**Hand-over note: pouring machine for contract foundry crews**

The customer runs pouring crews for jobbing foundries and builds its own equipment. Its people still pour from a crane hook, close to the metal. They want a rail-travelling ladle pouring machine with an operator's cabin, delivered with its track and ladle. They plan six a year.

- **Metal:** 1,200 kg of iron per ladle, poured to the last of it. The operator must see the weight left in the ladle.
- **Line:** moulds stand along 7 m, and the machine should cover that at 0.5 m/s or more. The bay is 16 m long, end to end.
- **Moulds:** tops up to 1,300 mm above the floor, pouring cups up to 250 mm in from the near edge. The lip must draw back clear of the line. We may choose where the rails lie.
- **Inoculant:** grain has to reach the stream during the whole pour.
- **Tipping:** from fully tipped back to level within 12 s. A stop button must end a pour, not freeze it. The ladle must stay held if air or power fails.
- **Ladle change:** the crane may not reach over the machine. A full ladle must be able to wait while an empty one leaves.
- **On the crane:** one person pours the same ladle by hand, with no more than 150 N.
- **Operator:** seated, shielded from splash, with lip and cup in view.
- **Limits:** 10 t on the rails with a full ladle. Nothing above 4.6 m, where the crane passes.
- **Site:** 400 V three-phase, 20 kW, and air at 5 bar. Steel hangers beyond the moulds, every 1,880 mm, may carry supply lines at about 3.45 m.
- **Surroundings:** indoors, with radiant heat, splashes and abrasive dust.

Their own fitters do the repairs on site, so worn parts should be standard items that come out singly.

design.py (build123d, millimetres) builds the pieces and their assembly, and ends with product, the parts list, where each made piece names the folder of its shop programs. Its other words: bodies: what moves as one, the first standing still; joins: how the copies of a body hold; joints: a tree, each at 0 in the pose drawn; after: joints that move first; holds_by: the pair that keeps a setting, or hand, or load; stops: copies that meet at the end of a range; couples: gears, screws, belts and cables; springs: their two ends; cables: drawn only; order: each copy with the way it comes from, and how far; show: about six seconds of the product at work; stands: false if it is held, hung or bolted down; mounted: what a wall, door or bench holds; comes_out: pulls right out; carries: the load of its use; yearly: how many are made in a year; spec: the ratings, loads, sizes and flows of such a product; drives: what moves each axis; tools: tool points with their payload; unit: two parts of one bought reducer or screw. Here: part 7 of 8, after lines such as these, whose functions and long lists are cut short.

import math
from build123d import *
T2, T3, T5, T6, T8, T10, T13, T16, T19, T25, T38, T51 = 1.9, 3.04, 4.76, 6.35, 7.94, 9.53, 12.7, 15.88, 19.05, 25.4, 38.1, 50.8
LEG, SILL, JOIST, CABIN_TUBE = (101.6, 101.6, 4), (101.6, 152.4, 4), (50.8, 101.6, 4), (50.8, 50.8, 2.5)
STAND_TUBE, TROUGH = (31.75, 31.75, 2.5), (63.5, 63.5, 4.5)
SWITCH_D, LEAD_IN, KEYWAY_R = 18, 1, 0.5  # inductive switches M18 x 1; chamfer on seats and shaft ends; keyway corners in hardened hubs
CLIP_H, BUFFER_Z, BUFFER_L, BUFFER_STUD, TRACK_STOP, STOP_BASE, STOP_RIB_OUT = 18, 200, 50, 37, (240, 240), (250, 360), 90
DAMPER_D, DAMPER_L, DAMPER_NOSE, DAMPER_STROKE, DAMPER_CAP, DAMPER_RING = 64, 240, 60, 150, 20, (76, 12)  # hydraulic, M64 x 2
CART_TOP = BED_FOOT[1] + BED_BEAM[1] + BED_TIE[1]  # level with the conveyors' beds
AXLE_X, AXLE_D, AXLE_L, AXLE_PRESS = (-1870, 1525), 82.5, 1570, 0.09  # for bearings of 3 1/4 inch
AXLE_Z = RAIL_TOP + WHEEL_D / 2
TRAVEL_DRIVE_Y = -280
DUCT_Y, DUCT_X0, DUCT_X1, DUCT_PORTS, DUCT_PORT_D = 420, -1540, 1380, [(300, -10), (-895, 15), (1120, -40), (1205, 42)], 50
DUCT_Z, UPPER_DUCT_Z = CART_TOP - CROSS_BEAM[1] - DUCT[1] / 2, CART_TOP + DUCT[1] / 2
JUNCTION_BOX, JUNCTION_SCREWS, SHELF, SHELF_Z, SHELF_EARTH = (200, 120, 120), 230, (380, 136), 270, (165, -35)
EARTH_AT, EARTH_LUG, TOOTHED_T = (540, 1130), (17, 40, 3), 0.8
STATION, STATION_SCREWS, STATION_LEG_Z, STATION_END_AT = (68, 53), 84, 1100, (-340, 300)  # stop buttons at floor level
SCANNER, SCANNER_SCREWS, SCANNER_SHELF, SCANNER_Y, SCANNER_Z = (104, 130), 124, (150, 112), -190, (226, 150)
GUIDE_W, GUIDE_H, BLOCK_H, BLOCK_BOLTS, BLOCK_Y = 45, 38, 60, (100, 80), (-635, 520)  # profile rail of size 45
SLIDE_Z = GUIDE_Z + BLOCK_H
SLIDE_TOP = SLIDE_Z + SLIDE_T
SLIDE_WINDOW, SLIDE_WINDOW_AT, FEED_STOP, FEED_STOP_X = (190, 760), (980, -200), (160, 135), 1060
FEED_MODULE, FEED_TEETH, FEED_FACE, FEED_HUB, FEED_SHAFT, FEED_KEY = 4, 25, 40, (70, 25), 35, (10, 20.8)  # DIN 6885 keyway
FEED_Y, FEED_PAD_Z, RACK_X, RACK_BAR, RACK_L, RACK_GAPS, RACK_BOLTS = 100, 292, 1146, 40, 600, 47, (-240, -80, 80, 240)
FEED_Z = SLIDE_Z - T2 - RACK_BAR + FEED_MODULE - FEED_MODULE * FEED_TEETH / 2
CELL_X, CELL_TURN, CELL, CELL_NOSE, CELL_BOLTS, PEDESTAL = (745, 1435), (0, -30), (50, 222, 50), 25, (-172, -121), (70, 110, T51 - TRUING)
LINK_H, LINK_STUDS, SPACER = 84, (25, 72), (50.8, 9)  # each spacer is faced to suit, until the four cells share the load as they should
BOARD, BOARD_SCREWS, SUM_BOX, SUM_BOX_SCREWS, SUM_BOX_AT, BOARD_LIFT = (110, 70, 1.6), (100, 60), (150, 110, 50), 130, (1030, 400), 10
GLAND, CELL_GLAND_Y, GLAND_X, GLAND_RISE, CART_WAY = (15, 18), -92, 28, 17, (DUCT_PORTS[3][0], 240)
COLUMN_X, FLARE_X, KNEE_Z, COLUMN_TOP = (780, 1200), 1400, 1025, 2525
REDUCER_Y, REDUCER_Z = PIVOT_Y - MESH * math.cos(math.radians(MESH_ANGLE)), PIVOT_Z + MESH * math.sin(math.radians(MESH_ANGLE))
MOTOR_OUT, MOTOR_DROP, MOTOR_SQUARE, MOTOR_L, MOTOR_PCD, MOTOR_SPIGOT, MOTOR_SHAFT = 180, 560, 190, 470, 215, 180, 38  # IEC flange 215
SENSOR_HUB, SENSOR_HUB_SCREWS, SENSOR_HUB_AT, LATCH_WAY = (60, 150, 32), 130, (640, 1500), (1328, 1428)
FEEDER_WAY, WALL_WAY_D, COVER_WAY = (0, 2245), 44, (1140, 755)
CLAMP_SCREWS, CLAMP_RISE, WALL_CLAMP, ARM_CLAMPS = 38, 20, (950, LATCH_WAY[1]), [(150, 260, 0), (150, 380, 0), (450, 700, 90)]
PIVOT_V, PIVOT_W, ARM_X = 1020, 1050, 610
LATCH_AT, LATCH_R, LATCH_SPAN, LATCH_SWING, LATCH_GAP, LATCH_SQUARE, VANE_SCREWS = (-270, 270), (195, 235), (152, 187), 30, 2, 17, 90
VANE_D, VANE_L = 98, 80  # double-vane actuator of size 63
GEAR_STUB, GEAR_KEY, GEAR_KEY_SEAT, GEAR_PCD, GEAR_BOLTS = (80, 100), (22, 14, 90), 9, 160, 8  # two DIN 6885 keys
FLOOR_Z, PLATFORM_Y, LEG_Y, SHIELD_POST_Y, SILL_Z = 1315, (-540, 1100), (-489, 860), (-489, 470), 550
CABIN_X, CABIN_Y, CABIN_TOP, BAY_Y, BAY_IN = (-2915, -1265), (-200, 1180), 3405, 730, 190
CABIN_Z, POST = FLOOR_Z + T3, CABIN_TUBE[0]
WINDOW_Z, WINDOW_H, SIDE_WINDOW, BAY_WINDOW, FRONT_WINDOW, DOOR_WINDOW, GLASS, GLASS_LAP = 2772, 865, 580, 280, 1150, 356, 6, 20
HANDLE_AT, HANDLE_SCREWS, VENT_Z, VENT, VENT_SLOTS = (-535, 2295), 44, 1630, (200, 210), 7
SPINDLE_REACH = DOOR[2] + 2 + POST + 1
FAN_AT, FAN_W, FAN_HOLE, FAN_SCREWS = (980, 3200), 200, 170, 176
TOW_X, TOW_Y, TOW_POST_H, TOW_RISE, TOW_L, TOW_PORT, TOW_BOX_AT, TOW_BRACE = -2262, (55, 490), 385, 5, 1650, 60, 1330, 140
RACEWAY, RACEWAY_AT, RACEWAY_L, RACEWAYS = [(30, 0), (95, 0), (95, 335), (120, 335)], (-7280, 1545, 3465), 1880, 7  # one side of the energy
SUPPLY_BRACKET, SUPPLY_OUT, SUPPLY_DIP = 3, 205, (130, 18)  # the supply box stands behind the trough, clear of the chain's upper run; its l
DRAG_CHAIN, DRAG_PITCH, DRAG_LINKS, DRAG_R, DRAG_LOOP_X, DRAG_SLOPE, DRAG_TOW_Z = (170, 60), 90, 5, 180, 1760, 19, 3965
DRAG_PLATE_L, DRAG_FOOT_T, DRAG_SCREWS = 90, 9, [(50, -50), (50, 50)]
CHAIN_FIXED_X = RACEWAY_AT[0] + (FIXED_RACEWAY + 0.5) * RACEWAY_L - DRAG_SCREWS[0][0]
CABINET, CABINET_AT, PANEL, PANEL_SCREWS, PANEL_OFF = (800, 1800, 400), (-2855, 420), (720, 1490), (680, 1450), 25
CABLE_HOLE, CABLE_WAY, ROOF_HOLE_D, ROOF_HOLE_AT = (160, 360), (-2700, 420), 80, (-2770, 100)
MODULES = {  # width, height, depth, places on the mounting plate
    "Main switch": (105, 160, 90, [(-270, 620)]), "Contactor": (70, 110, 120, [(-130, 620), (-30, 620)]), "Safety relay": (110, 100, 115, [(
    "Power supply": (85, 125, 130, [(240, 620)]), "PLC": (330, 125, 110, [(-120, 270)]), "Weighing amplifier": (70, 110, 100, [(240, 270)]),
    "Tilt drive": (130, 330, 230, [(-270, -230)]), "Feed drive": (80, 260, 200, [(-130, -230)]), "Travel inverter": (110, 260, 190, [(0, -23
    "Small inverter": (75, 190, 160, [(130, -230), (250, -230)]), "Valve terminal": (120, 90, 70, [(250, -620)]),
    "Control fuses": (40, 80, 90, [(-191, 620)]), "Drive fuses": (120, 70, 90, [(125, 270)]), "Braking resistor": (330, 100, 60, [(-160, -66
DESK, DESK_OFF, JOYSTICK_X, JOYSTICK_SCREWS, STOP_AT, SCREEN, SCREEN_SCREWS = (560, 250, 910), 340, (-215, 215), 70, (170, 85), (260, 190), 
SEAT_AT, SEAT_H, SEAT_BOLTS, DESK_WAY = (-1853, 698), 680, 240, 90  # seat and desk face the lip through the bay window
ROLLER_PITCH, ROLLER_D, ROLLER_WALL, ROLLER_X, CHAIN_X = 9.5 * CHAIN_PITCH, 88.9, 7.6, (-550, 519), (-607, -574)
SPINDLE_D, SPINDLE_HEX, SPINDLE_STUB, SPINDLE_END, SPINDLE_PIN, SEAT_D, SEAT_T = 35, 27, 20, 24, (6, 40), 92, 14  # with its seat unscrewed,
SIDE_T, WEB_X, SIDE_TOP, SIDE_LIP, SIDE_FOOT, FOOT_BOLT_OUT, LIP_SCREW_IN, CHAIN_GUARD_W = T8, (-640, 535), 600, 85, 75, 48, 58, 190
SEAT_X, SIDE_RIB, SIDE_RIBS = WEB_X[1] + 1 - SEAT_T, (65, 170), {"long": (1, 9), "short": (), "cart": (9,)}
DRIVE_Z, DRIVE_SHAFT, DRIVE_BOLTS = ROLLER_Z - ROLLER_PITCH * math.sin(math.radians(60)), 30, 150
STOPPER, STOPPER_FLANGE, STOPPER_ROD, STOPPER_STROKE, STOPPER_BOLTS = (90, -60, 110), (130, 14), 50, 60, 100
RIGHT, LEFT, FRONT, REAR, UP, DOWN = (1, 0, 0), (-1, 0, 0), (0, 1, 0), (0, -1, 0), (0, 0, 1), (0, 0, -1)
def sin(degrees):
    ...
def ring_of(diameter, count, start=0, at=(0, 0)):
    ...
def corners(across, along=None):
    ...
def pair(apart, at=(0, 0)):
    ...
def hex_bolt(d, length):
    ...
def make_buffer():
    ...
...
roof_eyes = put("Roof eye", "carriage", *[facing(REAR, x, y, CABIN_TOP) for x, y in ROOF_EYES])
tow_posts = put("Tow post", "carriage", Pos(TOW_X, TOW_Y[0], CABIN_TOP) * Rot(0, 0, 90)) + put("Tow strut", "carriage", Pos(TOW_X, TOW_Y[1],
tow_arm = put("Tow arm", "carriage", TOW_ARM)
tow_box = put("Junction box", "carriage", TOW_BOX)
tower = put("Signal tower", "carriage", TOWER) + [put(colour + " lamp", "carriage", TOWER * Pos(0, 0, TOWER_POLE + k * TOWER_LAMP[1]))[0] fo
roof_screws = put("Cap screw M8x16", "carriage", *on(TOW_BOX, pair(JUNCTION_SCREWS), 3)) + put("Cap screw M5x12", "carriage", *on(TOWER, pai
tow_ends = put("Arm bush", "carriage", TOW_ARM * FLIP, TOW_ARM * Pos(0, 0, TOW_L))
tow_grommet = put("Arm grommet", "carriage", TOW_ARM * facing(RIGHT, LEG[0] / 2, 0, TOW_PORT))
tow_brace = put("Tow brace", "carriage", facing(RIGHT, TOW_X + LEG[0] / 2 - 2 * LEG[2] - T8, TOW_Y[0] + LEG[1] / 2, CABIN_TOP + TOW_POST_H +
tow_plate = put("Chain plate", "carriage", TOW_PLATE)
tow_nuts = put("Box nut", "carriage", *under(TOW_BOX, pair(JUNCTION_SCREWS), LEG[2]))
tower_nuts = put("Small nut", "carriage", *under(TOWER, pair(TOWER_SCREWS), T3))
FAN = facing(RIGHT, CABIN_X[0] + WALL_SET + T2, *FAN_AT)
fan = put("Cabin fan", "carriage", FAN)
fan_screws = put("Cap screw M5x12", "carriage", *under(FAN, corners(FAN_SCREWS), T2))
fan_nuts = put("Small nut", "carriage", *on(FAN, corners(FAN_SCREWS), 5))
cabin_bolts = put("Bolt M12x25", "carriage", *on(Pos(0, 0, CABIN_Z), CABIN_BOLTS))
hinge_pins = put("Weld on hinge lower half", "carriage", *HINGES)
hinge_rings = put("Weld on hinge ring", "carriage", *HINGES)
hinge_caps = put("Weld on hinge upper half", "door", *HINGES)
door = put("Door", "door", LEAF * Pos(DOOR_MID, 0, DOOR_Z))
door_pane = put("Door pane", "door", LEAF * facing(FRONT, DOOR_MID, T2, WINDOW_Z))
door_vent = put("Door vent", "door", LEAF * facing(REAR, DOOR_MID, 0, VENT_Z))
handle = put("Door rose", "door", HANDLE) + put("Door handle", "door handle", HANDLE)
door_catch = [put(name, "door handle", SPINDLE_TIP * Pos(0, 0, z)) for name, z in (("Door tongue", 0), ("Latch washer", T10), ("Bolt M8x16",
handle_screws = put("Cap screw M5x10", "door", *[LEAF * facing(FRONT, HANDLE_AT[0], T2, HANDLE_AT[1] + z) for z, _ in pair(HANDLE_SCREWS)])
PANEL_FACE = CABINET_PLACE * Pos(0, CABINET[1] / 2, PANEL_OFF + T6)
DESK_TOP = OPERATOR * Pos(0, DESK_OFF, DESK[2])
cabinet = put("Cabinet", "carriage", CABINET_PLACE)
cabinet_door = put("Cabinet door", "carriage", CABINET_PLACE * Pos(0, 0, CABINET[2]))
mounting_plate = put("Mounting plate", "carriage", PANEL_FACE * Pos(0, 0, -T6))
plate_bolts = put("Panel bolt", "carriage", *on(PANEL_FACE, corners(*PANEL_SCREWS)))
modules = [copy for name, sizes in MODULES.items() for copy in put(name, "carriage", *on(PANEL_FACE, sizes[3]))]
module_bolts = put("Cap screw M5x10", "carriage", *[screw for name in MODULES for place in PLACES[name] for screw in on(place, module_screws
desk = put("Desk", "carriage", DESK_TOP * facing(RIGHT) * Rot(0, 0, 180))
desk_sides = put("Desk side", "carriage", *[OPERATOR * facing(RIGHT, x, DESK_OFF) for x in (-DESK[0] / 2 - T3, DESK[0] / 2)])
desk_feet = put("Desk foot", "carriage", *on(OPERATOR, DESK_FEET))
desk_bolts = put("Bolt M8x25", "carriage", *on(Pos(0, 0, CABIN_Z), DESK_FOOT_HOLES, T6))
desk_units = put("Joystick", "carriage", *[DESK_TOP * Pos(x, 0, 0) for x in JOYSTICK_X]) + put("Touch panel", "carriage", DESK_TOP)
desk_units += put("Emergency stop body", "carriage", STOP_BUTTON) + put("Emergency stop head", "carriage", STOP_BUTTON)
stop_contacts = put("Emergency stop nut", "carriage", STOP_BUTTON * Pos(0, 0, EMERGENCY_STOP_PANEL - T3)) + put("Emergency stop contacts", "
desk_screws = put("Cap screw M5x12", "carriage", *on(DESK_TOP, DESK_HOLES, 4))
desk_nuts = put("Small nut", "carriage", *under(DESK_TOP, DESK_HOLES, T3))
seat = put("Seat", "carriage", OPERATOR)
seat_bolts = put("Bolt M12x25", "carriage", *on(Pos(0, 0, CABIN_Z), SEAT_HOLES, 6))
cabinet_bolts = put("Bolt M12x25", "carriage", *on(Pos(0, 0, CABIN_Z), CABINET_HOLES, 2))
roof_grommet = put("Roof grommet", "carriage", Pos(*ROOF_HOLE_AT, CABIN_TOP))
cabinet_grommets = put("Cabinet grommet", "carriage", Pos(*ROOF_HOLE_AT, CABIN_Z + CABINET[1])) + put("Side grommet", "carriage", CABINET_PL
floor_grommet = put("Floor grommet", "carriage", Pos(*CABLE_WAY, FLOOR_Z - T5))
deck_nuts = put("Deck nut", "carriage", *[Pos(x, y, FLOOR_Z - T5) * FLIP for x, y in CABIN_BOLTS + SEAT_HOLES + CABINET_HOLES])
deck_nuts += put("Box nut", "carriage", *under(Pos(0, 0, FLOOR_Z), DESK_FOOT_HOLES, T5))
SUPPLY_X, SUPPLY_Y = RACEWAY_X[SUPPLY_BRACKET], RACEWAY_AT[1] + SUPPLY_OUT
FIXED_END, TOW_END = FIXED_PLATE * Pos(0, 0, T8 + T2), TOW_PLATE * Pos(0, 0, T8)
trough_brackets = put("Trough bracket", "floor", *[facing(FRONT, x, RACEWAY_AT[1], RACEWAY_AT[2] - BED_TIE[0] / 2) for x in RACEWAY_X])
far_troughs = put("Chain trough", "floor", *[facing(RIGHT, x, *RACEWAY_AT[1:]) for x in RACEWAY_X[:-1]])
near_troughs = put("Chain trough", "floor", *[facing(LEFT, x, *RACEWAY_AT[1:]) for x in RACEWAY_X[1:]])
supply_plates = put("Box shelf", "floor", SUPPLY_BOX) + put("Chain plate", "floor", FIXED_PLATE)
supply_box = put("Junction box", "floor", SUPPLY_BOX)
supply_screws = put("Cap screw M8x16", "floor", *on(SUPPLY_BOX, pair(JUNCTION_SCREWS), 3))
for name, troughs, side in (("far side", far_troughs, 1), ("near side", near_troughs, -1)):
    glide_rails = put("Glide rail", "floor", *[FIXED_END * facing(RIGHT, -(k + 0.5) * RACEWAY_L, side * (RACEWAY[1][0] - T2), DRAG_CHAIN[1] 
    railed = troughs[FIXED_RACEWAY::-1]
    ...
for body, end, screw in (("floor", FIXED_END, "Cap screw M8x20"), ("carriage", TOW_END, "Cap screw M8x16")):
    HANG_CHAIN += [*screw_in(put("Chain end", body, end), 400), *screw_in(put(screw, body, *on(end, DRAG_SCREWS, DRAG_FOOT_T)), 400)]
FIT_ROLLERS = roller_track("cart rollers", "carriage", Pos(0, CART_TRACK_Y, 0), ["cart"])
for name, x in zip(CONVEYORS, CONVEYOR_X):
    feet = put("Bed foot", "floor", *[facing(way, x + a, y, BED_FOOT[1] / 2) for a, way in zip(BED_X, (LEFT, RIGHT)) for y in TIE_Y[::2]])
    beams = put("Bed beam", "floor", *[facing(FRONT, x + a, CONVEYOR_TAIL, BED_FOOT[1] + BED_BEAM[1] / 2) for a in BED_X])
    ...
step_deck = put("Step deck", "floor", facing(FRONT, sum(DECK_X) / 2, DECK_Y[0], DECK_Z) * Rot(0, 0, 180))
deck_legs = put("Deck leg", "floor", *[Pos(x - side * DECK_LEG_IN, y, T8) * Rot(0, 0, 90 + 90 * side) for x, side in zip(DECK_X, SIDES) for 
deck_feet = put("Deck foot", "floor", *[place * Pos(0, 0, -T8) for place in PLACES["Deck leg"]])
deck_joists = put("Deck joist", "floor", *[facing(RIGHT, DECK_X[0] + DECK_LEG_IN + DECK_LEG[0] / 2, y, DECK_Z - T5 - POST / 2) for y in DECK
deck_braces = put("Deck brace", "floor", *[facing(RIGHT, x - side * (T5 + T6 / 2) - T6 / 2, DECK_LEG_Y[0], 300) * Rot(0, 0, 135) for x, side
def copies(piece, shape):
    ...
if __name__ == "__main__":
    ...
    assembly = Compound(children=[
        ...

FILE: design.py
        *copies("Side rib", make_side_rib()),  # Side rib
        *copies("Sensor bracket", make_sensor_bracket()),  # Sensor bracket
        *copies("Cart chain side", make_cart_chain_side()),  # Cart chain side
        *copies("Cart guard", make_cart_guard()),  # Cart guard
        *copies("Cart hood bar", make_cart_hood_bar()),  # Cart hood bar
        *copies("Cart hood", make_cart_hood()),  # Cart hood
        *copies("Bolt M8x60", hex_bolt(8, 60)),  # Bolt M8x60
        *copies("Roller gearmotor", make_roller_gearmotor()),  # Roller gearmotor
        *copies("Roller output", make_roller_output()),  # Roller output
        *copies("Drive sprocket", make_drive_sprocket()),  # Drive sprocket
        *copies("Roller chain", make_roller_chain()),  # Roller chain
        *copies("Bed foot", make_bed_foot()),  # Bed foot
        *copies("Bed beam", make_bed_beam()),  # Bed beam
        *copies("Bed tie", make_bed_tie()),  # Bed tie
        *copies("End stop", make_end_stop()),  # End stop
        *copies("Buffer", make_buffer()),  # Buffer
        *copies("Buffer nut", make_buffer_nut()),  # Buffer nut
        *copies("Conveyor starter", make_conveyor_starter()),  # Conveyor starter
        *copies("Bed cap", make_bed_cap()),  # Bed cap
        *copies("Bed fascia", make_bed_fascia()),  # Bed fascia
        *copies("Long idler side", make_long_idler_side()),  # Long idler side
        *copies("Long chain side", make_long_chain_side()),  # Long chain side
        *copies("Long guard", make_long_guard()),  # Long guard
        *copies("Long hood bar", make_long_hood_bar()),  # Long hood bar
        *copies("Long hood", make_long_hood()),  # Long hood
        *copies("Short idler side", make_short_idler_side()),  # Short idler side
        *copies("Short chain side", make_short_chain_side()),  # Short chain side
        *copies("Short guard", make_short_guard()),  # Short guard
        *copies("Step deck", make_step_deck()),  # Step deck
        *copies("Deck leg", make_deck_leg()),  # Deck leg
        *copies("Deck foot", make_deck_foot()),  # Deck foot
        *copies("Deck joist", make_deck_joist()),  # Deck joist
        *copies("Deck brace", make_deck_brace()),  # Deck brace
    ])

# ======================================================================== the product
S235, S355, DC01, C45, CRMO, SS304 = "mild steel S235", "structural steel S355", "steel DC01", "steel C45", "alloy steel 42CrMo4", "stainless steel 304"
YELLOW, ORANGE, GREEN, GREY, DARK, BLACK, STEEL = "#d4d23c paint", "#c8703c paint", "#2a6b58 paint", "#6f8f86 paint", "#2e2a33 paint", "blackened steel", "bright steel"
WEAR, BROWN = "wear steel 450 HB", "#6a3630 paint"
MADE = {
    (S235, DARK): ["Sleeper", "Slow down cam", "Final cam", "Stop base"],
    (S235, YELLOW): ["Track stop", "Long beam", "Cross beam", "End beam", "End plate", "Lifting cheek", "Wheel lid", "Bearing pad", "Cable duct", "Rail scraper",
        "Bed packer", "Guide bed", "Guide shoulder", "Cell pedestal", "Column base", "Inner wall", "Outer wall", "Column tie", "Column front", "Guard cheek", "Guard rim", "Column roof", "Foot plate",
        "Flare", "Gusset", "Column cover", "Skirt", "Apron", "Conduit", "Encoder bridge", "Feeder base", "Stand post", "Stand side rail", "Stand top rail",
        "Platform leg", "Shield post", "Platform sill", "Platform beam", "Platform joist", "Platform deck", "Screen frame", "Splash shield", "Stringer", "Tread",
        "Handrail", "Baluster", "Knee rail", "Stair rail", "Step deck", "Deck leg", "Deck brace", "Tow post", "Tow strut", "Tow arm", "Long idler side",
        "Short idler side", "Cart idler side", "Long chain side", "Short chain side", "Cart chain side", "Long guard", "Short guard", "Cart guard", "Long hood bar",
        "Cart hood bar", "Long hood", "Cart hood", "Bed beam", "Bed tie", "Bed foot", "End stop", "Switch bracket", "Lifting lug", "Tilt stop", "Bed fascia", "Beam cap",
        "Joist cap", "Post cap", "Railing cap", "Stand cap", "Bed cap", "Deck foot", "Deck joist", "Stop rib", "Drive pad", "Upper duct", "Box shelf", "Scanner shelf",
        "Station plate", "Docking flag", "Stopper plate", "Apron top", "Motor foot", "Tow brace", "Chain plate", "Chain trough", "Glide rail", "Trough bracket", "Side rib", "Sensor bracket"],
    (CRMO, STEEL): ["Axle", "Pivot shaft"],
    (CRMO, "steel"): ["Sector"],
    (S355, YELLOW): ["Upper cart", "Feed stop", "Bearing housing", "Bearing cap", "Outer arm", "Pivot arm", "Cradle boss", "Cradle beam", "Cradle post", "Tongue",
        "Latch block", "Latch", "Support block", "Post front", "Post back", "Keeper post"],
    (C45, BLACK): ["Load spacer", "Keeper", "Sector hub", "Stop dog"],
    (CRMO, BLACK): ["Tilt pinion"],
    ("FR4", "green"): ["Summing board"],
    (S235, GREY): ["Cell cover", "Cell cover side"],
    (C45, STEEL): ["Seal sleeve", "Shaft end plate"],
    (S235, BLACK): ["Retaining washer", "Latch washer", "Spindle seat"],
    (S235, GREEN): ["Runner", "Slat", "Pallet hood", "Ladle bottom", "Ladle shell", "Ladle hoop", "Ladle rim", "Spout", "Slag spout", "Trunnion saddle"],
    (S355, GREEN): ["Pallet side", "Plain trunnion", "Keyed trunnion", "Bail arm", "Bail beam", "Bail end", "Lifting loop"],
    (S355, DARK): ["Pallet pin", "Check strap"],
    (S235, BROWN): ["Handwheel hub", "Handwheel spoke", "Handwheel rim"],
    (SS304, "stainless steel"): ["Hopper half", "Hopper lid", "Funnel side", "Trough", "Trough flange", "Trough cap", "Delivery tube", "Dosing spiral", "Spiral hub",
        "Lining anchor", "Lid handle", "Actuator shield", "Latch spring"],
    (S235, ORANGE): ["Cabin floor", "Cabin roof", "Cabin post", "Door jamb", "Rear header", "Front header", "Roof beam", "Side header", "Bay header", "Roof eye", "Desk",
        "Desk side", "Desk foot"],
    (DC01, ORANGE): ["Rear wall", "Left wall", "Side wall", "Bay wall", "Front wall", "Door"],
    (DC01, GREY): ["Door vent"],
    (S235, "zinc steel"): ["Mounting plate"],
    (DC01, GREEN): ["Rating plate"],
    (WEAR, "steel"): ["Wear strip"],
    (DC01, STEEL): ["Locating ring", "Rack shim"],
    (S355, ORANGE): ["Door tongue"],
}


def unit(name, kg, finish=DARK, material="cast iron", threads=()):
    return {"bought": name, "grams": round(1000 * kg, 1), "finish": finish, "material": material, **({"threads": list(threads)} if threads else {})}


def tapped(d, spots, way, depth, pitch=None, male=False):
    """Threads that start at these spots and run along way."""
    pitch = pitch or {3: 0.5, 5: 0.8, 8: 1.25, 12: 1.75, 20: 2.5, 24: 3}[d]
    return [{"male": male, "d": d, "pitch": pitch, "from": list(Vector(spot)), "to": list(Vector(spot) + Vector(way) * depth)} for spot in spots]


AXLE_UNIT = "piloted flange spherical roller bearing unit, shaft 3 1/4 inch, clamp collar, bolts 165 apart, sealed"
DAMPER_UNIT = "hydraulic shock absorber M64 x 2, stroke 150, 3900 J, with stop collar"
STOPPER_UNIT = "pneumatic stopper cylinder, rod 50, stroke 60, spring extended, for 3000 kg at 0.15 m/s, with valve 24 V and end switches"
STATION_UNIT = "emergency stop button in a box, IP66, 40 mm head, twist release, 2 NC, M12 plug"
TRAVEL_UNIT = "helical-bevel gearbox 40:1 with shrink disc clamp, rubber-bushed torque arm and brake motor 400 V 4 kW, encoder"
FEED_UNIT = "helical-bevel gearbox 100:1, 400 N m, with brake servo motor 400 V 1.5 kW, absolute encoder"
GUIDE_UNIT = "profile rail and carriage 45, long flanged, 1760 long, 94 kN"
PIVOT_UNIT = "spherical roller bearing 23028, 140 x 210 x 53"
REDUCER_UNIT = "helical-bevel reducer 165:1, 5600 N m, flange 400, shaft 90, with servo adapter"
SUPPORT_UNIT = "stud type track roller bearing NUKR 62, stud M24 x 1.5, sealed"
SERVO_UNIT = "servo motor 400 V 7.5 kW 2000 rpm, spring brake 85 N m, resolver"
ENCODER_UNIT = "absolute magnetic encoder 24 V, 16 bit, bearingless"
VANE_UNIT = "pneumatic rotary double-vane actuator 63, 19 N m at 5 bar, with end switches and pilot check valves"
HAND_UNIT = "ladle gearbox, bevel and self-locking worm, 150:1, 3000 N m"
DOSING_UNIT = "worm gearbox 80:1, slipping clutch set to 8 N m, with motor 400 V 0.75 kW and rotation switch"
TRACK_UNIT = "helical-bevel gearbox 44:1, 300 N m, with brake motor 400 V 1.1 kW, encoder"
ROLLER_UNIT = "conveyor roller 88.9 x 7.6, two sprockets 12B 15 teeth, sealed ball bearings, spindle ends 27 hexagon and M24 x 1.5"
TOWER_UNIT, HINGE_UNIT, CABINET_UNIT = "signal tower 24 V 6 W, three lamps, on a pole", "weld-on bullet hinge 16 x 100, 90 kg a pair", "control cabinet 800 x 1800 x 400, two earthed doors, with door cooler"
BOX_UNIT, STOP_UNIT = "die-cast box 150 x 110 x 55, IP66, with glands and lid", "emergency stop button 22 mm, 40 mm head, twist release, 2 NC"
HANDLE_UNIT = "quarter-turn door handle on a round rose, with a detent at each end"

# Screws are of class 8.8, those of M20 and M24 of 10.9; all go in with high-temperature thread locker, which is not listed as a join
BOUGHT = {
    **{name: {"bought": name.replace("Bolt", "ISO4017").replace("Cap screw", "ISO4762"), "finish": BLACK} for name in PLACES if name.startswith(("Bolt M", "Cap screw M"))},
    "Set screw": {"bought": "ISO4026 M8x10"}, "Deck nut": {"bought": "ISO4032 M12"}, "Bridge dowel": {"bought": "ISO2338 5x12"}, "Link nut": {"bought": "ISO4032 M24"},
    "Sector dowel": unit("heavy slotted spring pin 20 x 70 to ISO 8752", 0.1, BLACK, "spring steel"), "Spindle pin": unit("heavy slotted spring pin 6 x 40 to ISO 8752", 0.005, BLACK, "spring steel"),
    "Strap shim": unit("shim ring DIN988 20 x 28 x 1", 0.002, STEEL, "steel"),
    "Track damper": unit(DAMPER_UNIT, 4.3, BLACK, "steel", tapped(DAMPER_D, [(0, 0, -T25)], DOWN, DAMPER_L - DAMPER_NOSE - T25, 2, True)), "Track damper rod": unit(DAMPER_UNIT, 0.8, "chrome", "steel"),
    "Track damper nut": unit("slotted lock nut M64 x 2", 0.18, BLACK, "steel", tapped(DAMPER_D, [(0, 0)], UP, DAMPER_RING[1], 2)),
    "Safety switch": unit("fail-safe inductive switch M18 x 1, range 8 mm, two channels, with lock nut, 24 V, M12 plug", 0.08, "nickel", "brass", tapped(SWITCH_D, [(0, 0)], DOWN, 17, 1, True)),
    "Safety scanner": unit("safety laser scanner 24 V, protective field 3 m, with horn, M12 plug", 1.2, "yellow paint", "aluminium"),
    "Stop station": unit(STATION_UNIT, 0.2, "yellow plastic", "PC V0"), "Stop station head": unit(STATION_UNIT, 0.014, "red plastic", "PA6"),
    "Stopper": unit(STOPPER_UNIT, 4.5, BLACK, "steel"), "Stopper rod": unit(STOPPER_UNIT, 3, "chrome", "steel"),
    "Conveyor starter": unit("reversing motor starter 400 V 4 A in a box, IP66, with isolator, brake output, safe stop, safe inputs and fieldbus", 3.5, GREY, "steel"),
    "Cell link": unit("pendulum link for load cells 100 kN, tension and compression, studs M24", 1.2, "stainless steel", "stainless steel",
                      tapped(24, [(0, 0)], DOWN, LINK_STUDS[0], male=True) + tapped(24, [(0, 0, LINK_H)], UP, LINK_STUDS[1], male=True)),
    "Locking assembly": unit("self-centring cone clamp (locking assembly) 140 x 190 x 128, 64 kN m", 11.5, STEEL, "steel"),
    **{f"{name} spring post": unit(f"spring anchor post 12 x {length}, with eye, stud M8", kg, "stainless steel", "stainless steel", tapped(8, [(0, 0)], DOWN, 12, male=True))
       for name, length, kg in (("Short", 25, 0.025), ("Long", 40, 0.038))},
    "Chain end": unit("steel energy chain for gliding, with reverse bend, 170 x 60 over its glide shoes, pitch 90, radius 180, 7.2 m: end bracket with its links", 4.5, BLACK, "steel"),
    "Support nut": {"bought": "ISO4032 M24x1.5"}, "Buffer nut": {"bought": "ISO4032 M12"}, "Box nut": {"bought": "ISO4032 M8"}, "Small nut": {"bought": "ISO4032 M5"},
    "Panel bolt": unit("hex flange bolt M8 x 16, class 8.8, zinc plated, DIN 6921", 0.0159, "zinc steel", "steel, class 8.8", tapped(8, [(0, 0, -2.5)], DOWN, 13.5, male=True)),
    "Rail": unit("rail ASCE 60, 30 kg/m, 13.81 m", 411, "dark steel", "steel"),
    "Rail clip": unit("forged rail clip for M16", 0.4, BLACK, "steel"),
    "Buffer": unit("rubber buffer 75 x 50, one stud M12 x 37", 0.35, "black rubber", "rubber on steel", tapped(12, [(0, 0)], DOWN, BUFFER_STUD, male=True)),
    "Axle bearing housing": unit(AXLE_UNIT, 11), "Axle bearing insert": unit(AXLE_UNIT, 2, STEEL, "bearing steel 100Cr6"),
    "Wheel": unit("crane wheel 315 x 100 with one flange 355, 42CrMo4, for 60 kN, bored to order", 60.2, "steel", CRMO),
    "Travel gearmotor": unit(TRAVEL_UNIT, 98), "Travel output": unit(TRAVEL_UNIT, 12, STEEL, "steel"),
    "Feed gearmotor": unit(FEED_UNIT, 38), "Feed output": unit(FEED_UNIT, 1.4, STEEL, "steel"),
    "Rack": unit("rack module 4, 40 x 40, C45 with hardened teeth, cut to 600 and tapped M12 to order", 6.6, BLACK, C45, tapped(12, [(0, -RACK_BAR / 2, z) for z in RACK_BOLTS], FRONT, 22)),
    "Feed pinion": unit("spur gear module 4, 25 teeth, face 40, C45 with hardened teeth, bored 35 with keyway and M8 to order", 2.7, BLACK, C45,
                        tapped(8, [(FEED_HUB[0] / 2, 0, FEED_FACE + FEED_HUB[1] / 2)], LEFT, FEED_HUB[0] / 2 - FEED_KEY[1])),
    "Guide rail": unit(GUIDE_UNIT, 18.3, "ground steel", "bearing steel 100Cr6"),
    "Guide block": unit(GUIDE_UNIT, 3.7, "ground steel", "bearing steel 100Cr6", tapped(12, [(x, y, BLOCK_H) for x, y in corners(*BLOCK_BOLTS)], DOWN, 22)),
    "Limit switch": unit("inductive switch M18 x 1, range 8 mm, with lock nut, 24 V, M12 plug", 0.07, "nickel", "brass", tapped(SWITCH_D, [(0, 0)], DOWN, 17, 1, True)),
    "Sensor hub": unit("sensor hub 24 V, six M12 sockets, fieldbus, IP67", 0.35, "black plastic", "PA6"),
    **{name: unit(f"silicone cable grommet for a hole of {hole}, wall {wall}", kg, "black rubber", "silicone")
       for name, hole, wall, kg in (("Grommet", DUCT_PORT_D, 3, 0.011), ("Roof grommet", ROOF_HOLE_D, 3, 0.018), ("Wall grommet", WALL_WAY_D, 16, 0.02),
                                    ("Cabinet grommet", ROOF_HOLE_D + 40, 2, 0.025), ("Side grommet", DUCT_PORT_D, 2, 0.01), ("Beam grommet", WALL_WAY_D, 13, 0.018),
                                    ("Arm grommet", DUCT_PORT_D, 4, 0.011))},
    "Floor grommet": unit("silicone grommet strip, wall 10", 0.12, "black rubber", "silicone"), "Toothed washer": unit("toothed lock washer DIN6798 A 8.4", 0.0007, "zinc steel", "spring steel"),
    **{f"{name} bush": unit(f"silicone end grommet for a tube {size}", kg, "black rubber", "silicone") for name, size, kg in (("Duct", "152 x 76", 0.022), ("Arm", "102 x 102", 0.02), ("Conduit", "44", 0.007))},
    "Earth lug": unit("tinned copper earth ring terminal 16 mm2, M8", 0.015, "tin", "copper"),
    "Cable clamp": unit("cable clamp for 14 mm, two screws", 0.03, "aluminium", "aluminium"),
    "Support wheel": unit(SUPPORT_UNIT, 0.45, "ground steel", "bearing steel 100Cr6"), "Support wheel stud": unit(SUPPORT_UNIT, 0.3, BLACK, "steel", tapped(24, [(0, 0, -T25)], DOWN, 49 - T25, 1.5, True)),
    "Grain sensor": unit("capacitive sensor M18 x 1, 24 V, M12 plug", 0.06, "nickel", "brass", tapped(SWITCH_D, [(0, 0)], DOWN, TROUGH[2], 1, True)),
    "Air nozzle": unit("push-in air fitting M8, hose 8", 0.02, "nickel", "brass", tapped(8, [(0, 0)], DOWN, TROUGH[2], male=True)),
    "Load cell": unit("shear beam load cell 100 kN, class C3, 350 ohm, tension and compression", 3.7, "stainless steel", "stainless steel", tapped(24, [(0, 0)], UP, CELL[2])),
    "Summing box": unit(BOX_UNIT, 0.4, GREY, "aluminium", tapped(3, [(x, y, BOARD_LIFT) for x, y in corners(*BOARD_SCREWS)], DOWN, 8)), "Summing box lid": unit(BOX_UNIT, 0.2, GREY, "aluminium"),
    "Junction box": unit("terminal box 200 x 120 x 120, IP66, with glands and keyed sockets 400 V 63 A", 2.3, GREY, "steel"),
    "Pivot bearing outer": unit(PIVOT_UNIT, 2.1, STEEL, "bearing steel 100Cr6"), "Pivot bearing inner": unit(PIVOT_UNIT, 4.4, STEEL, "bearing steel 100Cr6"),
    "Pivot seal": unit("rotary shaft seal 160 x 190 x 15, FKM", 0.17, "brown rubber", "rubber FKM"),
    "Trunnion key": unit("parallel key DIN6885 A 22 x 14 x 90, steel C45", 0.21, STEEL, C45),
    "Tilt reducer": unit(REDUCER_UNIT, 172, threads=tapped(12, [(x, -MOTOR_DROP, MOTOR_OUT + z) for x, z in ring_of(MOTOR_PCD, 4, 45)], FRONT, 24)),
    "Tilt reducer output": unit(REDUCER_UNIT, 28, STEEL, "steel", tapped(20, [(0, 0)], UP, 42)), "Tilt reducer input": unit(REDUCER_UNIT, 6, STEEL, "steel"),
    "Tilt servo": unit(SERVO_UNIT, 34, material="aluminium"), "Tilt servo rotor": unit(SERVO_UNIT, 14, STEEL, "steel"),
    "Tilt encoder": unit(ENCODER_UNIT, 0.15, material="aluminium"), "Encoder magnet": unit(ENCODER_UNIT, 0.06, STEEL, "stainless steel", tapped(8, [(0, 0)], DOWN, 12, male=True)),
    "Latch actuator": unit(VANE_UNIT, 1.2, "aluminium", "aluminium"), "Latch actuator shaft": unit(VANE_UNIT, 0.4, STEEL, "steel", tapped(8, [(0, 0, 0.3 - T38 - LATCH_GAP - T13)], UP, 17.7)),
    "Lining": unit("alumina refractory castable (cement-bonded concrete), 2.1 kg/l", 540, "#b9a58c ceramic", "refractory concrete"),
    "Ladle gearbox": unit(HAND_UNIT, 42, "#55555c paint", threads=tapped(12, ring_of(GEAR_PCD, GEAR_BOLTS, 180 / GEAR_BOLTS), UP, 24)),
    "Ladle gearbox output": unit(HAND_UNIT, 3, STEEL, "steel"), "Ladle gearbox input": unit(HAND_UNIT, 1.2, STEEL, "steel"),
    "Dosing gearmotor": unit(DOSING_UNIT, 16, GREY, "aluminium"), "Dosing output": unit(DOSING_UNIT, 0.4, STEEL, "steel"),
    "Screen mesh": unit("welded wire mesh 40 x 40 x 4", 2, YELLOW, S235),
    **{f"{name} pane": unit(f"toughened heat-resistant glass 6 mm, {width + 2 * GLASS_LAP} x {WINDOW_H + 2 * GLASS_LAP}", (width + 2 * GLASS_LAP) * (WINDOW_H + 2 * GLASS_LAP) * GLASS * 2.5e-6, "clear", "glass")
       for name, width in (("Side", SIDE_WINDOW), ("Bay", BAY_WINDOW), ("Front", FRONT_WINDOW), ("Door", DOOR_WINDOW))},
    "Door handle": unit(HANDLE_UNIT, 0.65, "chrome", "stainless steel", tapped(8, [(0, 0, 0.3 - SPINDLE_REACH - T10)], UP, 17.7)),
    "Cabin fan": unit("filter fan 24 V 20 W, 230 m3/h, with finger guard", 0.8, "light grey plastic", "PC V0"),
    "Door rose": unit(HANDLE_UNIT, 0.2, "chrome", "stainless steel", tapped(5, [(0, z) for z, _ in pair(HANDLE_SCREWS)], UP, 10)),
    "Weld on hinge lower half": unit(HINGE_UNIT, 0.0928, BLACK, S235), "Weld on hinge upper half": unit(HINGE_UNIT, 0.0571, BLACK, S235),
    "Weld on hinge ring": unit(HINGE_UNIT, 0.0018, "brass", "brass"),
    "Signal tower": unit(TOWER_UNIT, 0.5, "light grey plastic", "aluminium"),
    **{f"{name} lamp": unit(TOWER_UNIT, 0.08, f"{colour} plastic", "PC") for name, colour in (("Red", "#c8283c"), ("Green", "#c8f0d0"), ("Amber", "#f09a40"))},
    "Cabinet": unit(CABINET_UNIT, 62, "light grey paint", "steel", tapped(8, [(x, y + CABINET[1] / 2, PANEL_OFF) for x, y in corners(*PANEL_SCREWS)], DOWN, 18)),
    "Cabinet door": unit(CABINET_UNIT, 45, "light grey paint", "steel"),
    "Main switch": unit("moulded-case circuit breaker 400 V 50 A, lockable door knob", 1.6, "black plastic", "PA6 V0"), "Contactor": unit("contactor 400 V 50 A, coil 24 V", 0.9, "grey plastic", "PA6 V0"),
    "Safety relay": unit("modular safety relay 24 V, twelve two-channel inputs, eight instant and four delayed outputs", 0.7, "yellow plastic", "PA6 V0"), "Power supply": unit("power supply 400 V to 24 V 20 A, buffered, four fused outputs", 1.5, "aluminium", "aluminium"),
    "PLC": unit("PLC 24 V with fieldbus, 48 inputs, 32 outputs", 1.8, "dark grey plastic", "PC V0"), "Weighing amplifier": unit("weighing amplifier 24 V, 10 V bridge supply", 0.3, "green plastic", "PC V0"),
    "Control fuses": unit("fuse holder 400 V with fuses 6 A", 0.3, "grey plastic", "PA6 V0"), "Drive fuses": unit("fuse block 400 V with fuses 32, 16, 10, 6 and 6 A", 0.9, "grey plastic", "PA6 V0"),
    "Braking resistor": unit("braking resistor 40 ohm, 600 W, 12 kW peak, guarded, with thermal switch", 2.6, "aluminium", "aluminium"),
    "Earth terminal": unit("earth terminal block 16 mm2, footed on the mounting plate", 0.3, "green plastic", "PA6 V0"),
    "Tilt drive": unit("servo drive 400 V 24 A, 36 A peak, braking chopper, brake output, safe torque off", 6.5, "dark grey plastic", "PC V0"),
    "Feed drive": unit("servo drive 400 V 5 A, 12 A peak, own braking resistor, brake output, safe torque off", 3, "dark grey plastic", "PC V0"),
    "Travel inverter": unit("inverter 400 V 12 A, encoder input, own braking resistor, brake output, safe torque off", 3.5, "blue plastic", "PC V0"),
    "Small inverter": unit("inverter 400 V 4 A, brake output, safe torque off", 1.5, "blue plastic", "PC V0"),
    "Valve terminal": unit("valve terminal 24 V, one 5/2 air valve, one 3/2 air valve with regulator 0.3 bar, filter", 0.8, "aluminium", "aluminium"),
    "Joystick": unit("two-axis joystick 24 V", 0.5, "black plastic", "PA6"), "Touch panel": unit("touch panel 24 V, 10 inch, desk housing", 2.2, "dark grey plastic", "PC V0"),
    "Emergency stop body": unit(STOP_UNIT, 0.014, "black plastic", "PA6", tapped(22, [(0, 0, -0.5)], DOWN, 12.5, 1.5, True)), "Emergency stop head": unit(STOP_UNIT, 0.014, "red plastic", "PA6"),
    "Emergency stop nut": unit(STOP_UNIT, 0.004, "grey plastic", "PA6", tapped(22, [(0, 0, -2)], DOWN, 6, 1.5)), "Emergency stop contacts": unit(STOP_UNIT, 0.028, "grey plastic", "PA6"),
    "Seat": unit("operator's swivel seat on a pedestal, with foot ring", 24, "black paint", "steel"),
    "Roller": unit(ROLLER_UNIT, 19, "#3c9686 paint", "steel"), "Roller spindle": unit(ROLLER_UNIT, 6, BLACK, "steel", tapped(SPINDLE_END, [(0, 0, SEAT_X)], UP, SEAT_T, 1.5, True)),
    "Roller chain": unit("roller chain 12B-1, simplex, 34 pitches", 0.8, BLACK, "steel"),
    "Roller gearmotor": unit(TRACK_UNIT, 36, threads=tapped(12, [(-FOOT_BOLT_OUT, y, CART_TOP - DRIVE_Z) for y, _ in pair(DRIVE_BOLTS)], DOWN, 24)), "Roller output": unit(TRACK_UNIT, 1.3, STEEL, "steel"),
    "Drive sprocket": unit("sprocket for two chains 12B-1, 15 teeth, bore 30, keyway 8", 2.2, "steel", C45, tapped(8, [(34, 0, CHAIN_X[1] - WEB_X[0])], LEFT, 15.7)),
}

# ======================================================================== cables
def cable(d, finish, *stations):
    """A cable along its corners, which are rounded; a body's name says what carries the corners after it."""
    spots = []
    for station in stations:
        if isinstance(station, str):
            body = station
        else:
            spots.append((body, Vector(station)))
    legs = [b - a for (_, a), (_, b) in zip(spots, spots[1:])]
    backs = [0, *(3.4 * d * math.tan(math.radians(a.get_angle(b) / 2)) for a, b in zip(legs, legs[1:])), 0]
    through = []
    for k, leg in enumerate(legs):
        way, room = leg.normalized(), min(1, 0.98 * leg.length / (backs[k] + backs[k + 1] or 1))
        for body, spot in ((spots[k][0], spots[k][1] + way * backs[k] * room), (spots[k + 1][0], spots[k + 1][1] - way * backs[k + 1] * room)):
            through.append([body, [round(v, 1) for v in spot], [round(v, 3) for v in way]])
    return {"d": d, "finish": finish, "through": through}


def spot_on(place, x=0, y=0, z=0):
    return (place * Pos(x, y, z)).position


def run(start, *legs):
    """Corners from a start; each leg names the coordinates that change."""
    spots = [Vector(start)]
    for leg in legs:
        spots.append(Vector(*[leg.get(key, v) for key, v in zip("xyz", spots[-1])]))
    return spots


def terminal(name, side, across=0, lift=30, copy=0):
    """A plug on a module's upper (1) or lower (-1) face."""
    return spot_on(PLACES[name][copy], across, side * MODULES[name][1] / 2, lift)


def jumper(d, finish, start, end, *lanes):
    """A lead on the mounting plate; its lanes are heights and widths in turn, from the plate's middle."""
    middle = PANEL_FACE.position
    legs = [dict(y=middle.Y + lane) if k % 2 else dict(z=middle.Z + lane) for k, lane in enumerate(lanes)]
    return cable(d, finish, "carriage", *run(start, *legs, dict(y=end.Y), dict(z=end.Z)))


def to_duct(spots, lane, upper):
    """Down through the floor and over the driven axle to the mouth of the lower duct, on its upper or lower layer."""
    layer = 30 * upper - 22
    return onward(spots, dict(x=CABLE_WAY[0] - 50 + 70 * upper, y=DUCT_Y + lane, z=CABIN_Z + 60), dict(z=UPPER_DUCT_Z + layer), dict(x=DUCT_X0 - 90 + layer), dict(z=DUCT_Z + layer))


def ducted(name, across, lane, upper, copy=0):
    return to_duct(run(terminal(name, -1, across, min(MODULES[name][2] - 35, 110), copy), dict(z=terminal(name, -1).Z - 50)), lane, upper)


def past_drives(start):
    """From a module in an upper row down in front of the inverters."""
    return run(start, dict(z=start.Z - 70), dict(x=CABLE_WAY[0] + 60), dict(z=CABIN_Z + 400))


def to_port(name, number, copy=0):
    x, lane = DUCT_PORTS[number]
    return [*ducted(name, 0, lane, True, copy), Vector(x, DUCT_Y + lane, DUCT_Z + 8)]


def onward(spots, *legs):
    return [*spots[:-1], *run(spots[-1], *legs)]


def over_axle(spots):
    """Up from the lower duct's end and over the idle axle into the carriage's terminal box."""
    return onward(spots, dict(x=DUCT_X1 + 65), dict(z=AXLE_Z + 70), dict(x=BOX_X - JUNCTION_BOX[1] / 2))


def to_cart_box(d, finish, name, across, lane, copy=0):
    return cable(d, finish, "carriage", *over_axle(ducted(name, across, lane, False, copy)))


def from_cart_track(d, finish, start, lane, *legs):
    """From under the carriage's rollers into the duct, and on to its terminal box."""
    x, middle = DUCT_PORTS[0]
    return cable(d, finish, "carriage", *over_axle(run(start, *legs, dict(z=DUCT_Z + 100 + lane), dict(x=x, y=DUCT_Y + middle + lane), dict(z=DUCT_Z + 8))))


def to_starter(d, finish, spots, box, lane):
    """Along a conveyor's bed and through its end stop to its starter."""
    x, y, z = box.position
    return cable(d, finish, "floor", *onward(spots, dict(z=z - 35 + lane), dict(x=x + 200), dict(y=y - 60), dict(x=x + JUNCTION_BOX[0] / 2)))


def dragged(lane, start=0):
    """Along the energy chain from its fixed end to its tow end, from start on each; the links that roll are drawn as two cords"""
    height = DRAG_CHAIN[1]
    low, high = (spot_on(end, start, lane, height / 2) for end in (FIXED_END, TOW_END))
    gliding = low.Z + height  # the upper run lies on the lower run and on the glide rails
    loop = [dict(x=DRAG_LOOP_X + a * DRAG_R, z=low.Z + b * DRAG_R) for a, b in ((0.4, 0), (1, 0.6), (1, 1.4), (0.4, 2), (-0.6, 2))]
    return ["floor", *run(low, *loop, dict(x=DRAG_LOOP_X - 6 * DRAG_R, z=gliding)),
            "carriage", spot_on(TOW_END, start + (high.Z - gliding) / sin(DRAG_SLOPE), lane, height / 2), high]


def supplied(d, finish, lane):
    """From the supply box through the energy chain into the tow arm's terminal box."""
    _, first, *chain = dragged(lane, DRAG_PLATE_L + 20)
    entry = spot_on(TOW_ARM, -(LEG[0] + JUNCTION_BOX[2]) / 2, JUNCTION_BOX[1] / 2, TOW_BOX_AT - lane)
    (ramp, drop), gland = SUPPLY_DIP, SUPPLY_X + JUNCTION_BOX[0] / 2
    dip = run((gland, SUPPLY_Y + lane, first.Z), dict(x=gland + ramp), dict(x=gland + 2 * ramp, z=RACEWAY_AT[2] - drop), dict(x=CHAIN_FIXED_X - 2 * ramp, y=RACEWAY_AT[1] + 0.75 * lane),
              dict(x=CHAIN_FIXED_X - ramp), dict(x=CHAIN_FIXED_X, y=first.Y, z=first.Z))
    return cable(d, finish, "floor", *dip, *onward(chain, dict(x=entry.X, z=entry.Z + 120 + lane), dict(y=entry.Y), dict(z=entry.Z)))


def sleeved(across, along):
    """From the carriage's terminal box up the sleeve, off its middle."""
    return ["carriage", SLEEVE[0] + (across, 0, along), *[spot + (across, a * (along + SLEEVE_CUT), b * (along + SLEEVE_CUT)) for spot, (a, b) in zip(SLEEVE[1:], ((0.4, 1), (1, 0.4), (1, -0.4)))],
            "column", *[spot + (across, along, -0.4 * along) for spot in SLEEVE[4:]]]


def to_desk(d, start, lane, x, y, z):
    """From a module out of the cabinet's side, and up under the desk's far edge to a spot on it."""
    side, edge = 60 - DESK[0] / 2 + lane, DESK[1] / 2 + 25 + lane
    return cable(d, SIGNAL, "carriage", *run(start, dict(z=start.Z - 60 + lane), dict(y=CABINET_AT[1] + 330 + lane), dict(z=CABIN_Z + 200), dict(x=CABINET_AT[0] + CABINET[2] - 100, z=CABIN_Z + DESK_WAY + lane), dict(y=CABINET_AT[1] + 540)),
                 *[spot_on(DESK_TOP, *spot) for spot in ((side, -DESK[1], DESK_WAY + lane - DESK[2]), (side, edge, DESK_WAY + lane - DESK[2]), (side, edge, -100), (x, y, -100), (x, y, z))])


def trailing(lane):
    """From the tow arm's terminal box through the arm and its sleeve into the cabinet."""
    along_arm = [(-LEG[0] / 2, TOW_BOX_AT), (32, TOW_BOX_AT), (32, TOW_BOX_AT - 300), (-30, 300), (-30, TOW_PORT)]
    return [*[spot_on(TOW_ARM, x, lane, z) for x, z in along_arm], *[spot + (-lane * k / 2, 0, lane * (1 - k / 2)) for k, spot in enumerate(ROOF_SLEEVE[1:])]]


EARTH, POWER, SIGNAL, AIR, SHEATH, WHITE = "#9ab82a plastic", "black rubber", "grey rubber", "light blue plastic", "#a9a4a8 rubber", "white plastic"
BOX_X, BOX_REAR = CART_BOX.position.X, DUCT_Y - JUNCTION_BOX[0] / 2
SLEEVE = run((BOX_X, BOX_REAR, SHELF_Z + 50), dict(y=90), dict(y=-30, z=440), dict(x=1690, z=610), dict(x=1600, y=160, z=810), dict(x=1535, y=225, z=905))  # its belly is the slack for the feed
SLEEVE_CUT = 5  # the leads lie toward the inside of its bends
ROOF_SLEEVE = [spot_on(TOW_ARM, LEG[0] / 2, 0, TOW_PORT), spot_on(TOW_ARM, 135, 0, TOW_PORT), Vector(*ROOF_HOLE_AT, CABIN_TOP + 105), Vector(*ROOF_HOLE_AT, CABIN_Z + CABINET[1])]
WALL_X, LOOP_X, ARM_IN = COLUMN_X[1] + SENSOR_HUB[2] / 2, 700, ARM_X - CLAMP_RISE  # lanes on the column's outer wall, round the pivot and inside the arms
PLUGS = [spot_on(place, z=50) for place in PLACES["Limit switch"]]  # travel, feed back, feed forward, ladle level, ladle tipped, then two on each roller track
SAFE_PLUGS = [spot_on(place, z=50) for place in PLACES["Safety switch"]]  # final limit, then docking at each conveyor
BUTTONS = [spot_on(place, 22, -STATION[0] / 2, STATION[1] / 2) for place in PLACES["Stop station"]]  # the carriage's two ends, then mouth and tail of each conveyor
SCANNER_TOPS = [spot_on(place, z=SCANNER[1]) for place in SCANNERS]
SOCKETS = {side: [spot_on(SENSORS, side * (SENSOR_HUB[0] / 2 + 12), y, SENSOR_HUB[2] / 2) for y in (-35, 0, 35)] for side in SIDES}
LATCH_PORT = LATCH_AT[0] + VANE_D / 2 - 2
GLAND_Z = SLIDE_TOP + GLAND_RISE
DRIVERS = [("Tilt drive", 0), ("Feed drive", 0), ("Travel inverter", 0), ("Small inverter", 0), ("Small inverter", 1)]

# Rail 400 V three-phase with earth, 50 A: supply box > energy chain > tow arm's terminal box > main switch > two contactors in series > drive fuses > the five drives.
# Earth: energy chain > earth terminal > cabinet, carriage frame and, past guides and load cells, the column; each motor has its own earth core.
# Rail 24 V, 20 A: control fuses > buffered power supply with fused outputs > PLC, safety relay, brakes, valves, sensors, panel, cabin fan and signal tower.
# Rail 10 V, 0.12 A: weighing amplifier > summing board > four load cells. Air, 5 bar: supply box > energy chain > valve terminal.
# The sinking ladle feeds back 5 kW: tilt drive > braking resistor. The door cooler and the cabin fan take the heat out.
# Tilt servo (16 A, 20 A peak) and brake: tilt drive, 4 x 4 + 2 x 1 mm2; its resolver: tilt drive, 8 x 0.25 mm2; both by the carriage's terminal box and the sleeve.
# Travel motor (8.5 A, 14 A peak), brake and encoder: travel inverter, hybrid cable 4 x 2.5 mm2. Feed servo (3.5 A, 9 A peak), brake and encoder: feed drive, hybrid cable 4 x 1.5 mm2.
# Roller motor (2.6 A), brake and encoder: first small inverter. Dosing motor (1.9 A) and rotation switch: second small inverter. Each 4 x 1.5 mm2 with signal pairs.
# Pivot encoder, two tilt switches and grain sensor: sensor hub > fieldbus > PLC. Feed, slow-down and pallet switches and the carriage's stopper: its terminal box > PLC.
# Latch actuators with their end switches, and the inoculant's air: valve terminal. Joysticks, touch panel, signal tower and cabinet cooler: PLC and control fuses.
# Seven stop buttons, each on two channels > safety relay. At once it takes the torque off travel, feed, dosing and all three roller drives, whose brakes close,
# tells the PLC, and starts the back-tilt stored in the tilt drive; 10 s later it takes the torque off that too, and drops both contactors.
# The two scanners and the final limit switch > safety relay > travel inverter: torque off and brake.
# Each conveyor's motor, stopper, pallet switches, docking switch and two stop buttons: its starter > supply box > energy chain > safety relay and PLC.
# A stopper sinks only while its docking switch sees the carriage and the cradle is level; travel and tilt wait until no pallet is past a conveyor's stopper or in the carriage's mouth, the latches until the pallet is home.
CABLES = [
    supplied(24, POWER, 0), supplied(10, AIR, 24), supplied(10, SIGNAL, -24),
    *[cable(50, POWER, *dragged(side * (DRAG_CHAIN[0] / 2 - 25), DRAG_PLATE_L / 2 + DRAG_LINKS * DRAG_PITCH + DRAG_CHAIN[1] / 2)) for side in SIDES],
    cable(7, SIGNAL, "carriage", *onward(trailing(-19), dict(z=CABIN_Z + 1700), dict(x=terminal("Safety relay", 1, lift=80).X, y=terminal("Safety relay", 1, 40).Y), dict(z=terminal("Safety relay", 1).Z))),
    cable(60, SHEATH, "carriage", *ROOF_SLEEVE),
    cable(24, POWER, "carriage", *trailing(-3), terminal("Main switch", 1, lift=50) + (0, 0, 50), terminal("Main switch", 1, lift=50)),
    cable(10, AIR, "carriage", *onward(trailing(15), dict(x=CABINET_AT[0] + 58, y=CABINET_AT[1] - 365, z=CABIN_Z + 1650), dict(z=CABIN_Z + 380), dict(y=CABINET_AT[1] + 220), dict(z=terminal("Valve terminal", 1).Z))),
    jumper(12, POWER, terminal("Main switch", -1, 20), terminal("Contactor", -1), 490),
    jumper(12, POWER, terminal("Contactor", 1), terminal("Contactor", 1, copy=1), 730),
    jumper(12, POWER, terminal("Main switch", -1, -20, 50), terminal("Control fuses", -1, lift=50), 470),
    jumper(8, POWER, terminal("Control fuses", 1, 9, 45), terminal("Power supply", 1, 20, 45), 755),
    jumper(12, POWER, terminal("Contactor", -1, 0, 50, 1), terminal("Drive fuses", 1, lift=50), 460),
    *[jumper(d, POWER, terminal("Drive fuses", -1, across, 50), terminal(name, 1, 28, 50, copy), lane)
      for d, name, copy, across, lane in [(8, "Small inverter", 1, 45, 60), (8, "Small inverter", 0, -16, 20), (10, "Travel inverter", 0, -28, 20), (8, "Feed drive", 0, -40, 45), (12, "Tilt drive", 0, -53, 70)]],
    jumper(8, POWER, terminal("Tilt drive", -1, 0, 15), terminal("Braking resistor", 1, lift=15), -470),
    jumper(8, EARTH, terminal("Main switch", 1, -40, 10), terminal("Earth terminal", -1, -20, 10), 740, -348, -750),
    cable(8, EARTH, "carriage", *onward(to_duct(run(terminal("Earth terminal", -1, 20, 20), dict(z=CABIN_Z + 130)), -6, False), dict(x=DUCT_X1 + 35), dict(z=AXLE_Z + 70), dict(y=CART_EARTH.position.Y),
                                        dict(x=BOX_X - 45), dict(z=SHELF_Z + 4.6), dict(x=CART_EARTH.position.X - EARTH_LUG[1]))),
    *[jumper(6, SIGNAL, terminal("PLC", -1, -100 + 10 * k, 20), terminal(name, 1, -20, 20, copy), 110 + 10 * k)
      for k, (name, copy) in enumerate(DRIVERS)],
    jumper(6, SIGNAL, terminal("Power supply", -1, 20, 20), terminal("PLC", 1, 100, 20), 400),
    jumper(6, SIGNAL, terminal("Power supply", 1, -20), terminal("Safety relay", 1, 14), 720),
    *[jumper(5, SIGNAL, terminal("Safety relay", 1, -12 * k, 60), terminal("Contactor", 1, 22, 60, k), 720 - 12 * k) for k in (0, 1)],
    *[jumper(5, SIGNAL, terminal("Safety relay", -1, -35, 62 + 6 * k), terminal(name, 1, 0, 62 + 6 * k, copy), 95) for k, (name, copy) in enumerate(DRIVERS)],
    jumper(6, SIGNAL, terminal("Safety relay", -1, -20, 38), terminal("PLC", 1, 120, 38), 420),
    jumper(6, SIGNAL, terminal("PLC", 1, 140, 20), terminal("Weighing amplifier", 1, -20, 20), 375),
    jumper(6, SIGNAL, terminal("PLC", -1, 140, 12), terminal("Valve terminal", 1, 30, 12), 175, 310, -520),
    cable(8, POWER, "carriage", *run(terminal("Control fuses", 1, -12, 45), dict(z=CABIN_Z + 1620), dict(x=CABINET_AT[0] + 300), dict(z=CABIN_Z + 1200), dict(x=CABINET_AT[0] + CABINET[2] + 18))),
    cable(6, SIGNAL, "carriage", *run(terminal("Power supply", 1, 0, 20), dict(z=CABIN_Z + 1740), dict(x=ROOF_HOLE_AT[0] - 25, y=ROOF_HOLE_AT[1] + 40), dict(z=FAN_AT[1]),
                                      dict(x=FAN.position.X + 30, y=FAN_AT[0] - FAN_HOLE / 2 - 5))),
    cable(6, SIGNAL, "carriage", *run(TOWER.position, dict(z=CABIN_TOP - 100), dict(x=ROOF_HOLE_AT[0] + 30, y=ROOF_HOLE_AT[1] + 35), dict(z=CABIN_Z + 1720),
                                      dict(x=terminal("PLC", 1, lift=70).X, y=CABINET_AT[1] - 80), dict(z=terminal("PLC", 1).Z))),
    *[to_desk(6, terminal("PLC", -1, 100 + lane, 70), lane, x, 0, z) for lane, x, z in ((12, JOYSTICK_X[0], -60), (4, 0, 0), (-4, JOYSTICK_X[1], -60))],
    to_desk(6, terminal("Safety relay", -1, 45, 80), -12, STOP_AT[0] + 5, STOP_AT[1] + 14, -EMERGENCY_STOP_DEEP),
    *[cable(6, SIGNAL, "carriage", *onward(past_drives(terminal("Safety relay", -1, across, 80)), dict(y=CABLE_WAY[1] - 120 + across, z=CABIN_Z + 60), dict(z=z), dict(y=y), dict(x=end.X), *last, dict(z=end.Z)))
      for across, end, y, z, last in ((10, BUTTONS[0], LEG_Y[0] + 120, BUTTONS[0].Z - 50, [dict(y=BUTTONS[0].Y)]), (0, SCANNER_TOPS[0], SCANNER_Y, CART_TOP + 30, []))],

    cable(16, POWER, "carriage", *onward(ducted("Travel inverter", 0, -10, True)[:-2], dict(x=AXLE_X[0] + 160), dict(z=AXLE_Z + 410), dict(y=TRAVEL_DRIVE_Y + 65))),
    cable(12, POWER, "carriage", *onward(to_port("Small inverter", 1), dict(z=DRIVE_Z + 165), dict(y=spot_on(PLACES["Roller gearmotor"][0], y=-160).Y))),
    cable(14, POWER, "carriage", *onward(to_port("Feed drive", 2), dict(z=FEED_Z - 125), dict(y=FEED_Y - 350), dict(x=FEED_PAD_X + 160), dict(z=FEED_Z - 65))),
    cable(7, SIGNAL, "carriage", *onward(to_duct(past_drives(terminal("Weighing amplifier", -1, 20, 40)), DUCT_PORTS[3][1], True), dict(x=CART_WAY[0]), dict(z=DUCT_Z + 90)),
          "column", *run((*CART_WAY, SLIDE_Z - 40), dict(z=GLAND_Z + 10), dict(y=SUM_BOX_AT[1], z=GLAND_Z), dict(x=SUM_BOX_AT[0] + BOARD[0] / 2 - 3))),
    *[cable(6, SIGNAL, "column", *onward([spot_on(cell, -side * out, CELL_GLAND_Y, CELL[2] / 2) for out in (CELL[0] / 2 + GLAND[1], 130)],
                                         dict(y=turn, z=GLAND_Z), dict(x=SUM_BOX_AT[0] + side * GLAND_X), dict(y=SUM_BOX_AT[1] + row * (BOARD[1] / 2 - 4))))
      for cell, (side, row), turn in zip(CELLS, corners(2), (200, 530) * 2)],
    cable(20, WHITE, "carriage", *over_axle(run(PLUGS[1], dict(y=PLUGS[1].Y - 80), dict(x=PLUGS[1].X + 15, z=CART_TOP - 35), dict(x=1215, z=CART_TOP - 20), dict(y=-820, z=CART_TOP + 35), dict(y=-380), dict(z=DUCT_Z),
                                                dict(y=BOX_REAR + 12)))),
    cable(5, SIGNAL, "carriage", *over_axle(run(PLUGS[2], dict(y=PLUGS[2].Y + 25), dict(z=CART_TOP + 20), dict(x=FEED_STOP_X + 90), dict(y=DUCT_Y + 85), dict(z=DUCT_Z + 15)))),
    *[cable(5, SIGNAL, "carriage", *onward(spots, dict(x=BOX_X + 48), dict(y=BOX_REAR - 150), dict(y=BOX_REAR - 105, z=SHELF_Z + 20 + 20 * k), dict(y=BOX_REAR))) for k, spots in enumerate([
        run(PLUGS[0], dict(z=SHELF_Z - 40)), run(SAFE_PLUGS[0], dict(z=SHELF_Z - 25)), run(SCANNER_TOPS[1], dict(z=CART_TOP + 20)),
        run(BUTTONS[1], dict(z=BUTTONS[1].Z - 40), dict(y=BUTTONS[1].Y + 45), dict(z=CART_TOP + 35))])],
    from_cart_track(5, SIGNAL, PLUGS[5], 9), from_cart_track(5, SIGNAL, PLUGS[6], 0, dict(z=CART_TOP + 20), dict(y=PLUGS[6].Y + 330)), from_cart_track(8, AIR, spot_on(PLACES["Stopper"][0], z=STOPPER[1]), -9),
    to_cart_box(18, POWER, "Tilt drive", -20, -55), to_cart_box(9, SIGNAL, "Tilt drive", 30, -36), to_cart_box(12, POWER, "Small inverter", 0, 10, 1),
    to_cart_box(14, POWER, "Valve terminal", -30, 30), to_cart_box(8, AIR, "Valve terminal", 30, 48),
    cable(10, SIGNAL, "carriage", *over_axle(to_duct(run(terminal("PLC", -1, 48, 70), dict(z=CABIN_Z + 300)), -20, False))),
    cable(8, SIGNAL, "carriage", *over_axle(to_duct(past_drives(terminal("Safety relay", -1, 25, 80)), 60, False))),

    cable(72, SHEATH, *sleeved(0, 0)),  # silicone-coated glass fibre
    cable(18, SIGNAL, *onward(sleeved(14, 4), dict(x=1515, y=REDUCER_Y - 10, z=SERVO.position.Z - MOTOR_L + 10), dict(z=SERVO.position.Z - MOTOR_L + 40))),
    cable(9, SIGNAL, *onward(sleeved(14, -14), dict(x=1515, y=REDUCER_Y - 35, z=SERVO.position.Z - MOTOR_L + 10), dict(z=SERVO.position.Z - MOTOR_L + 40))),
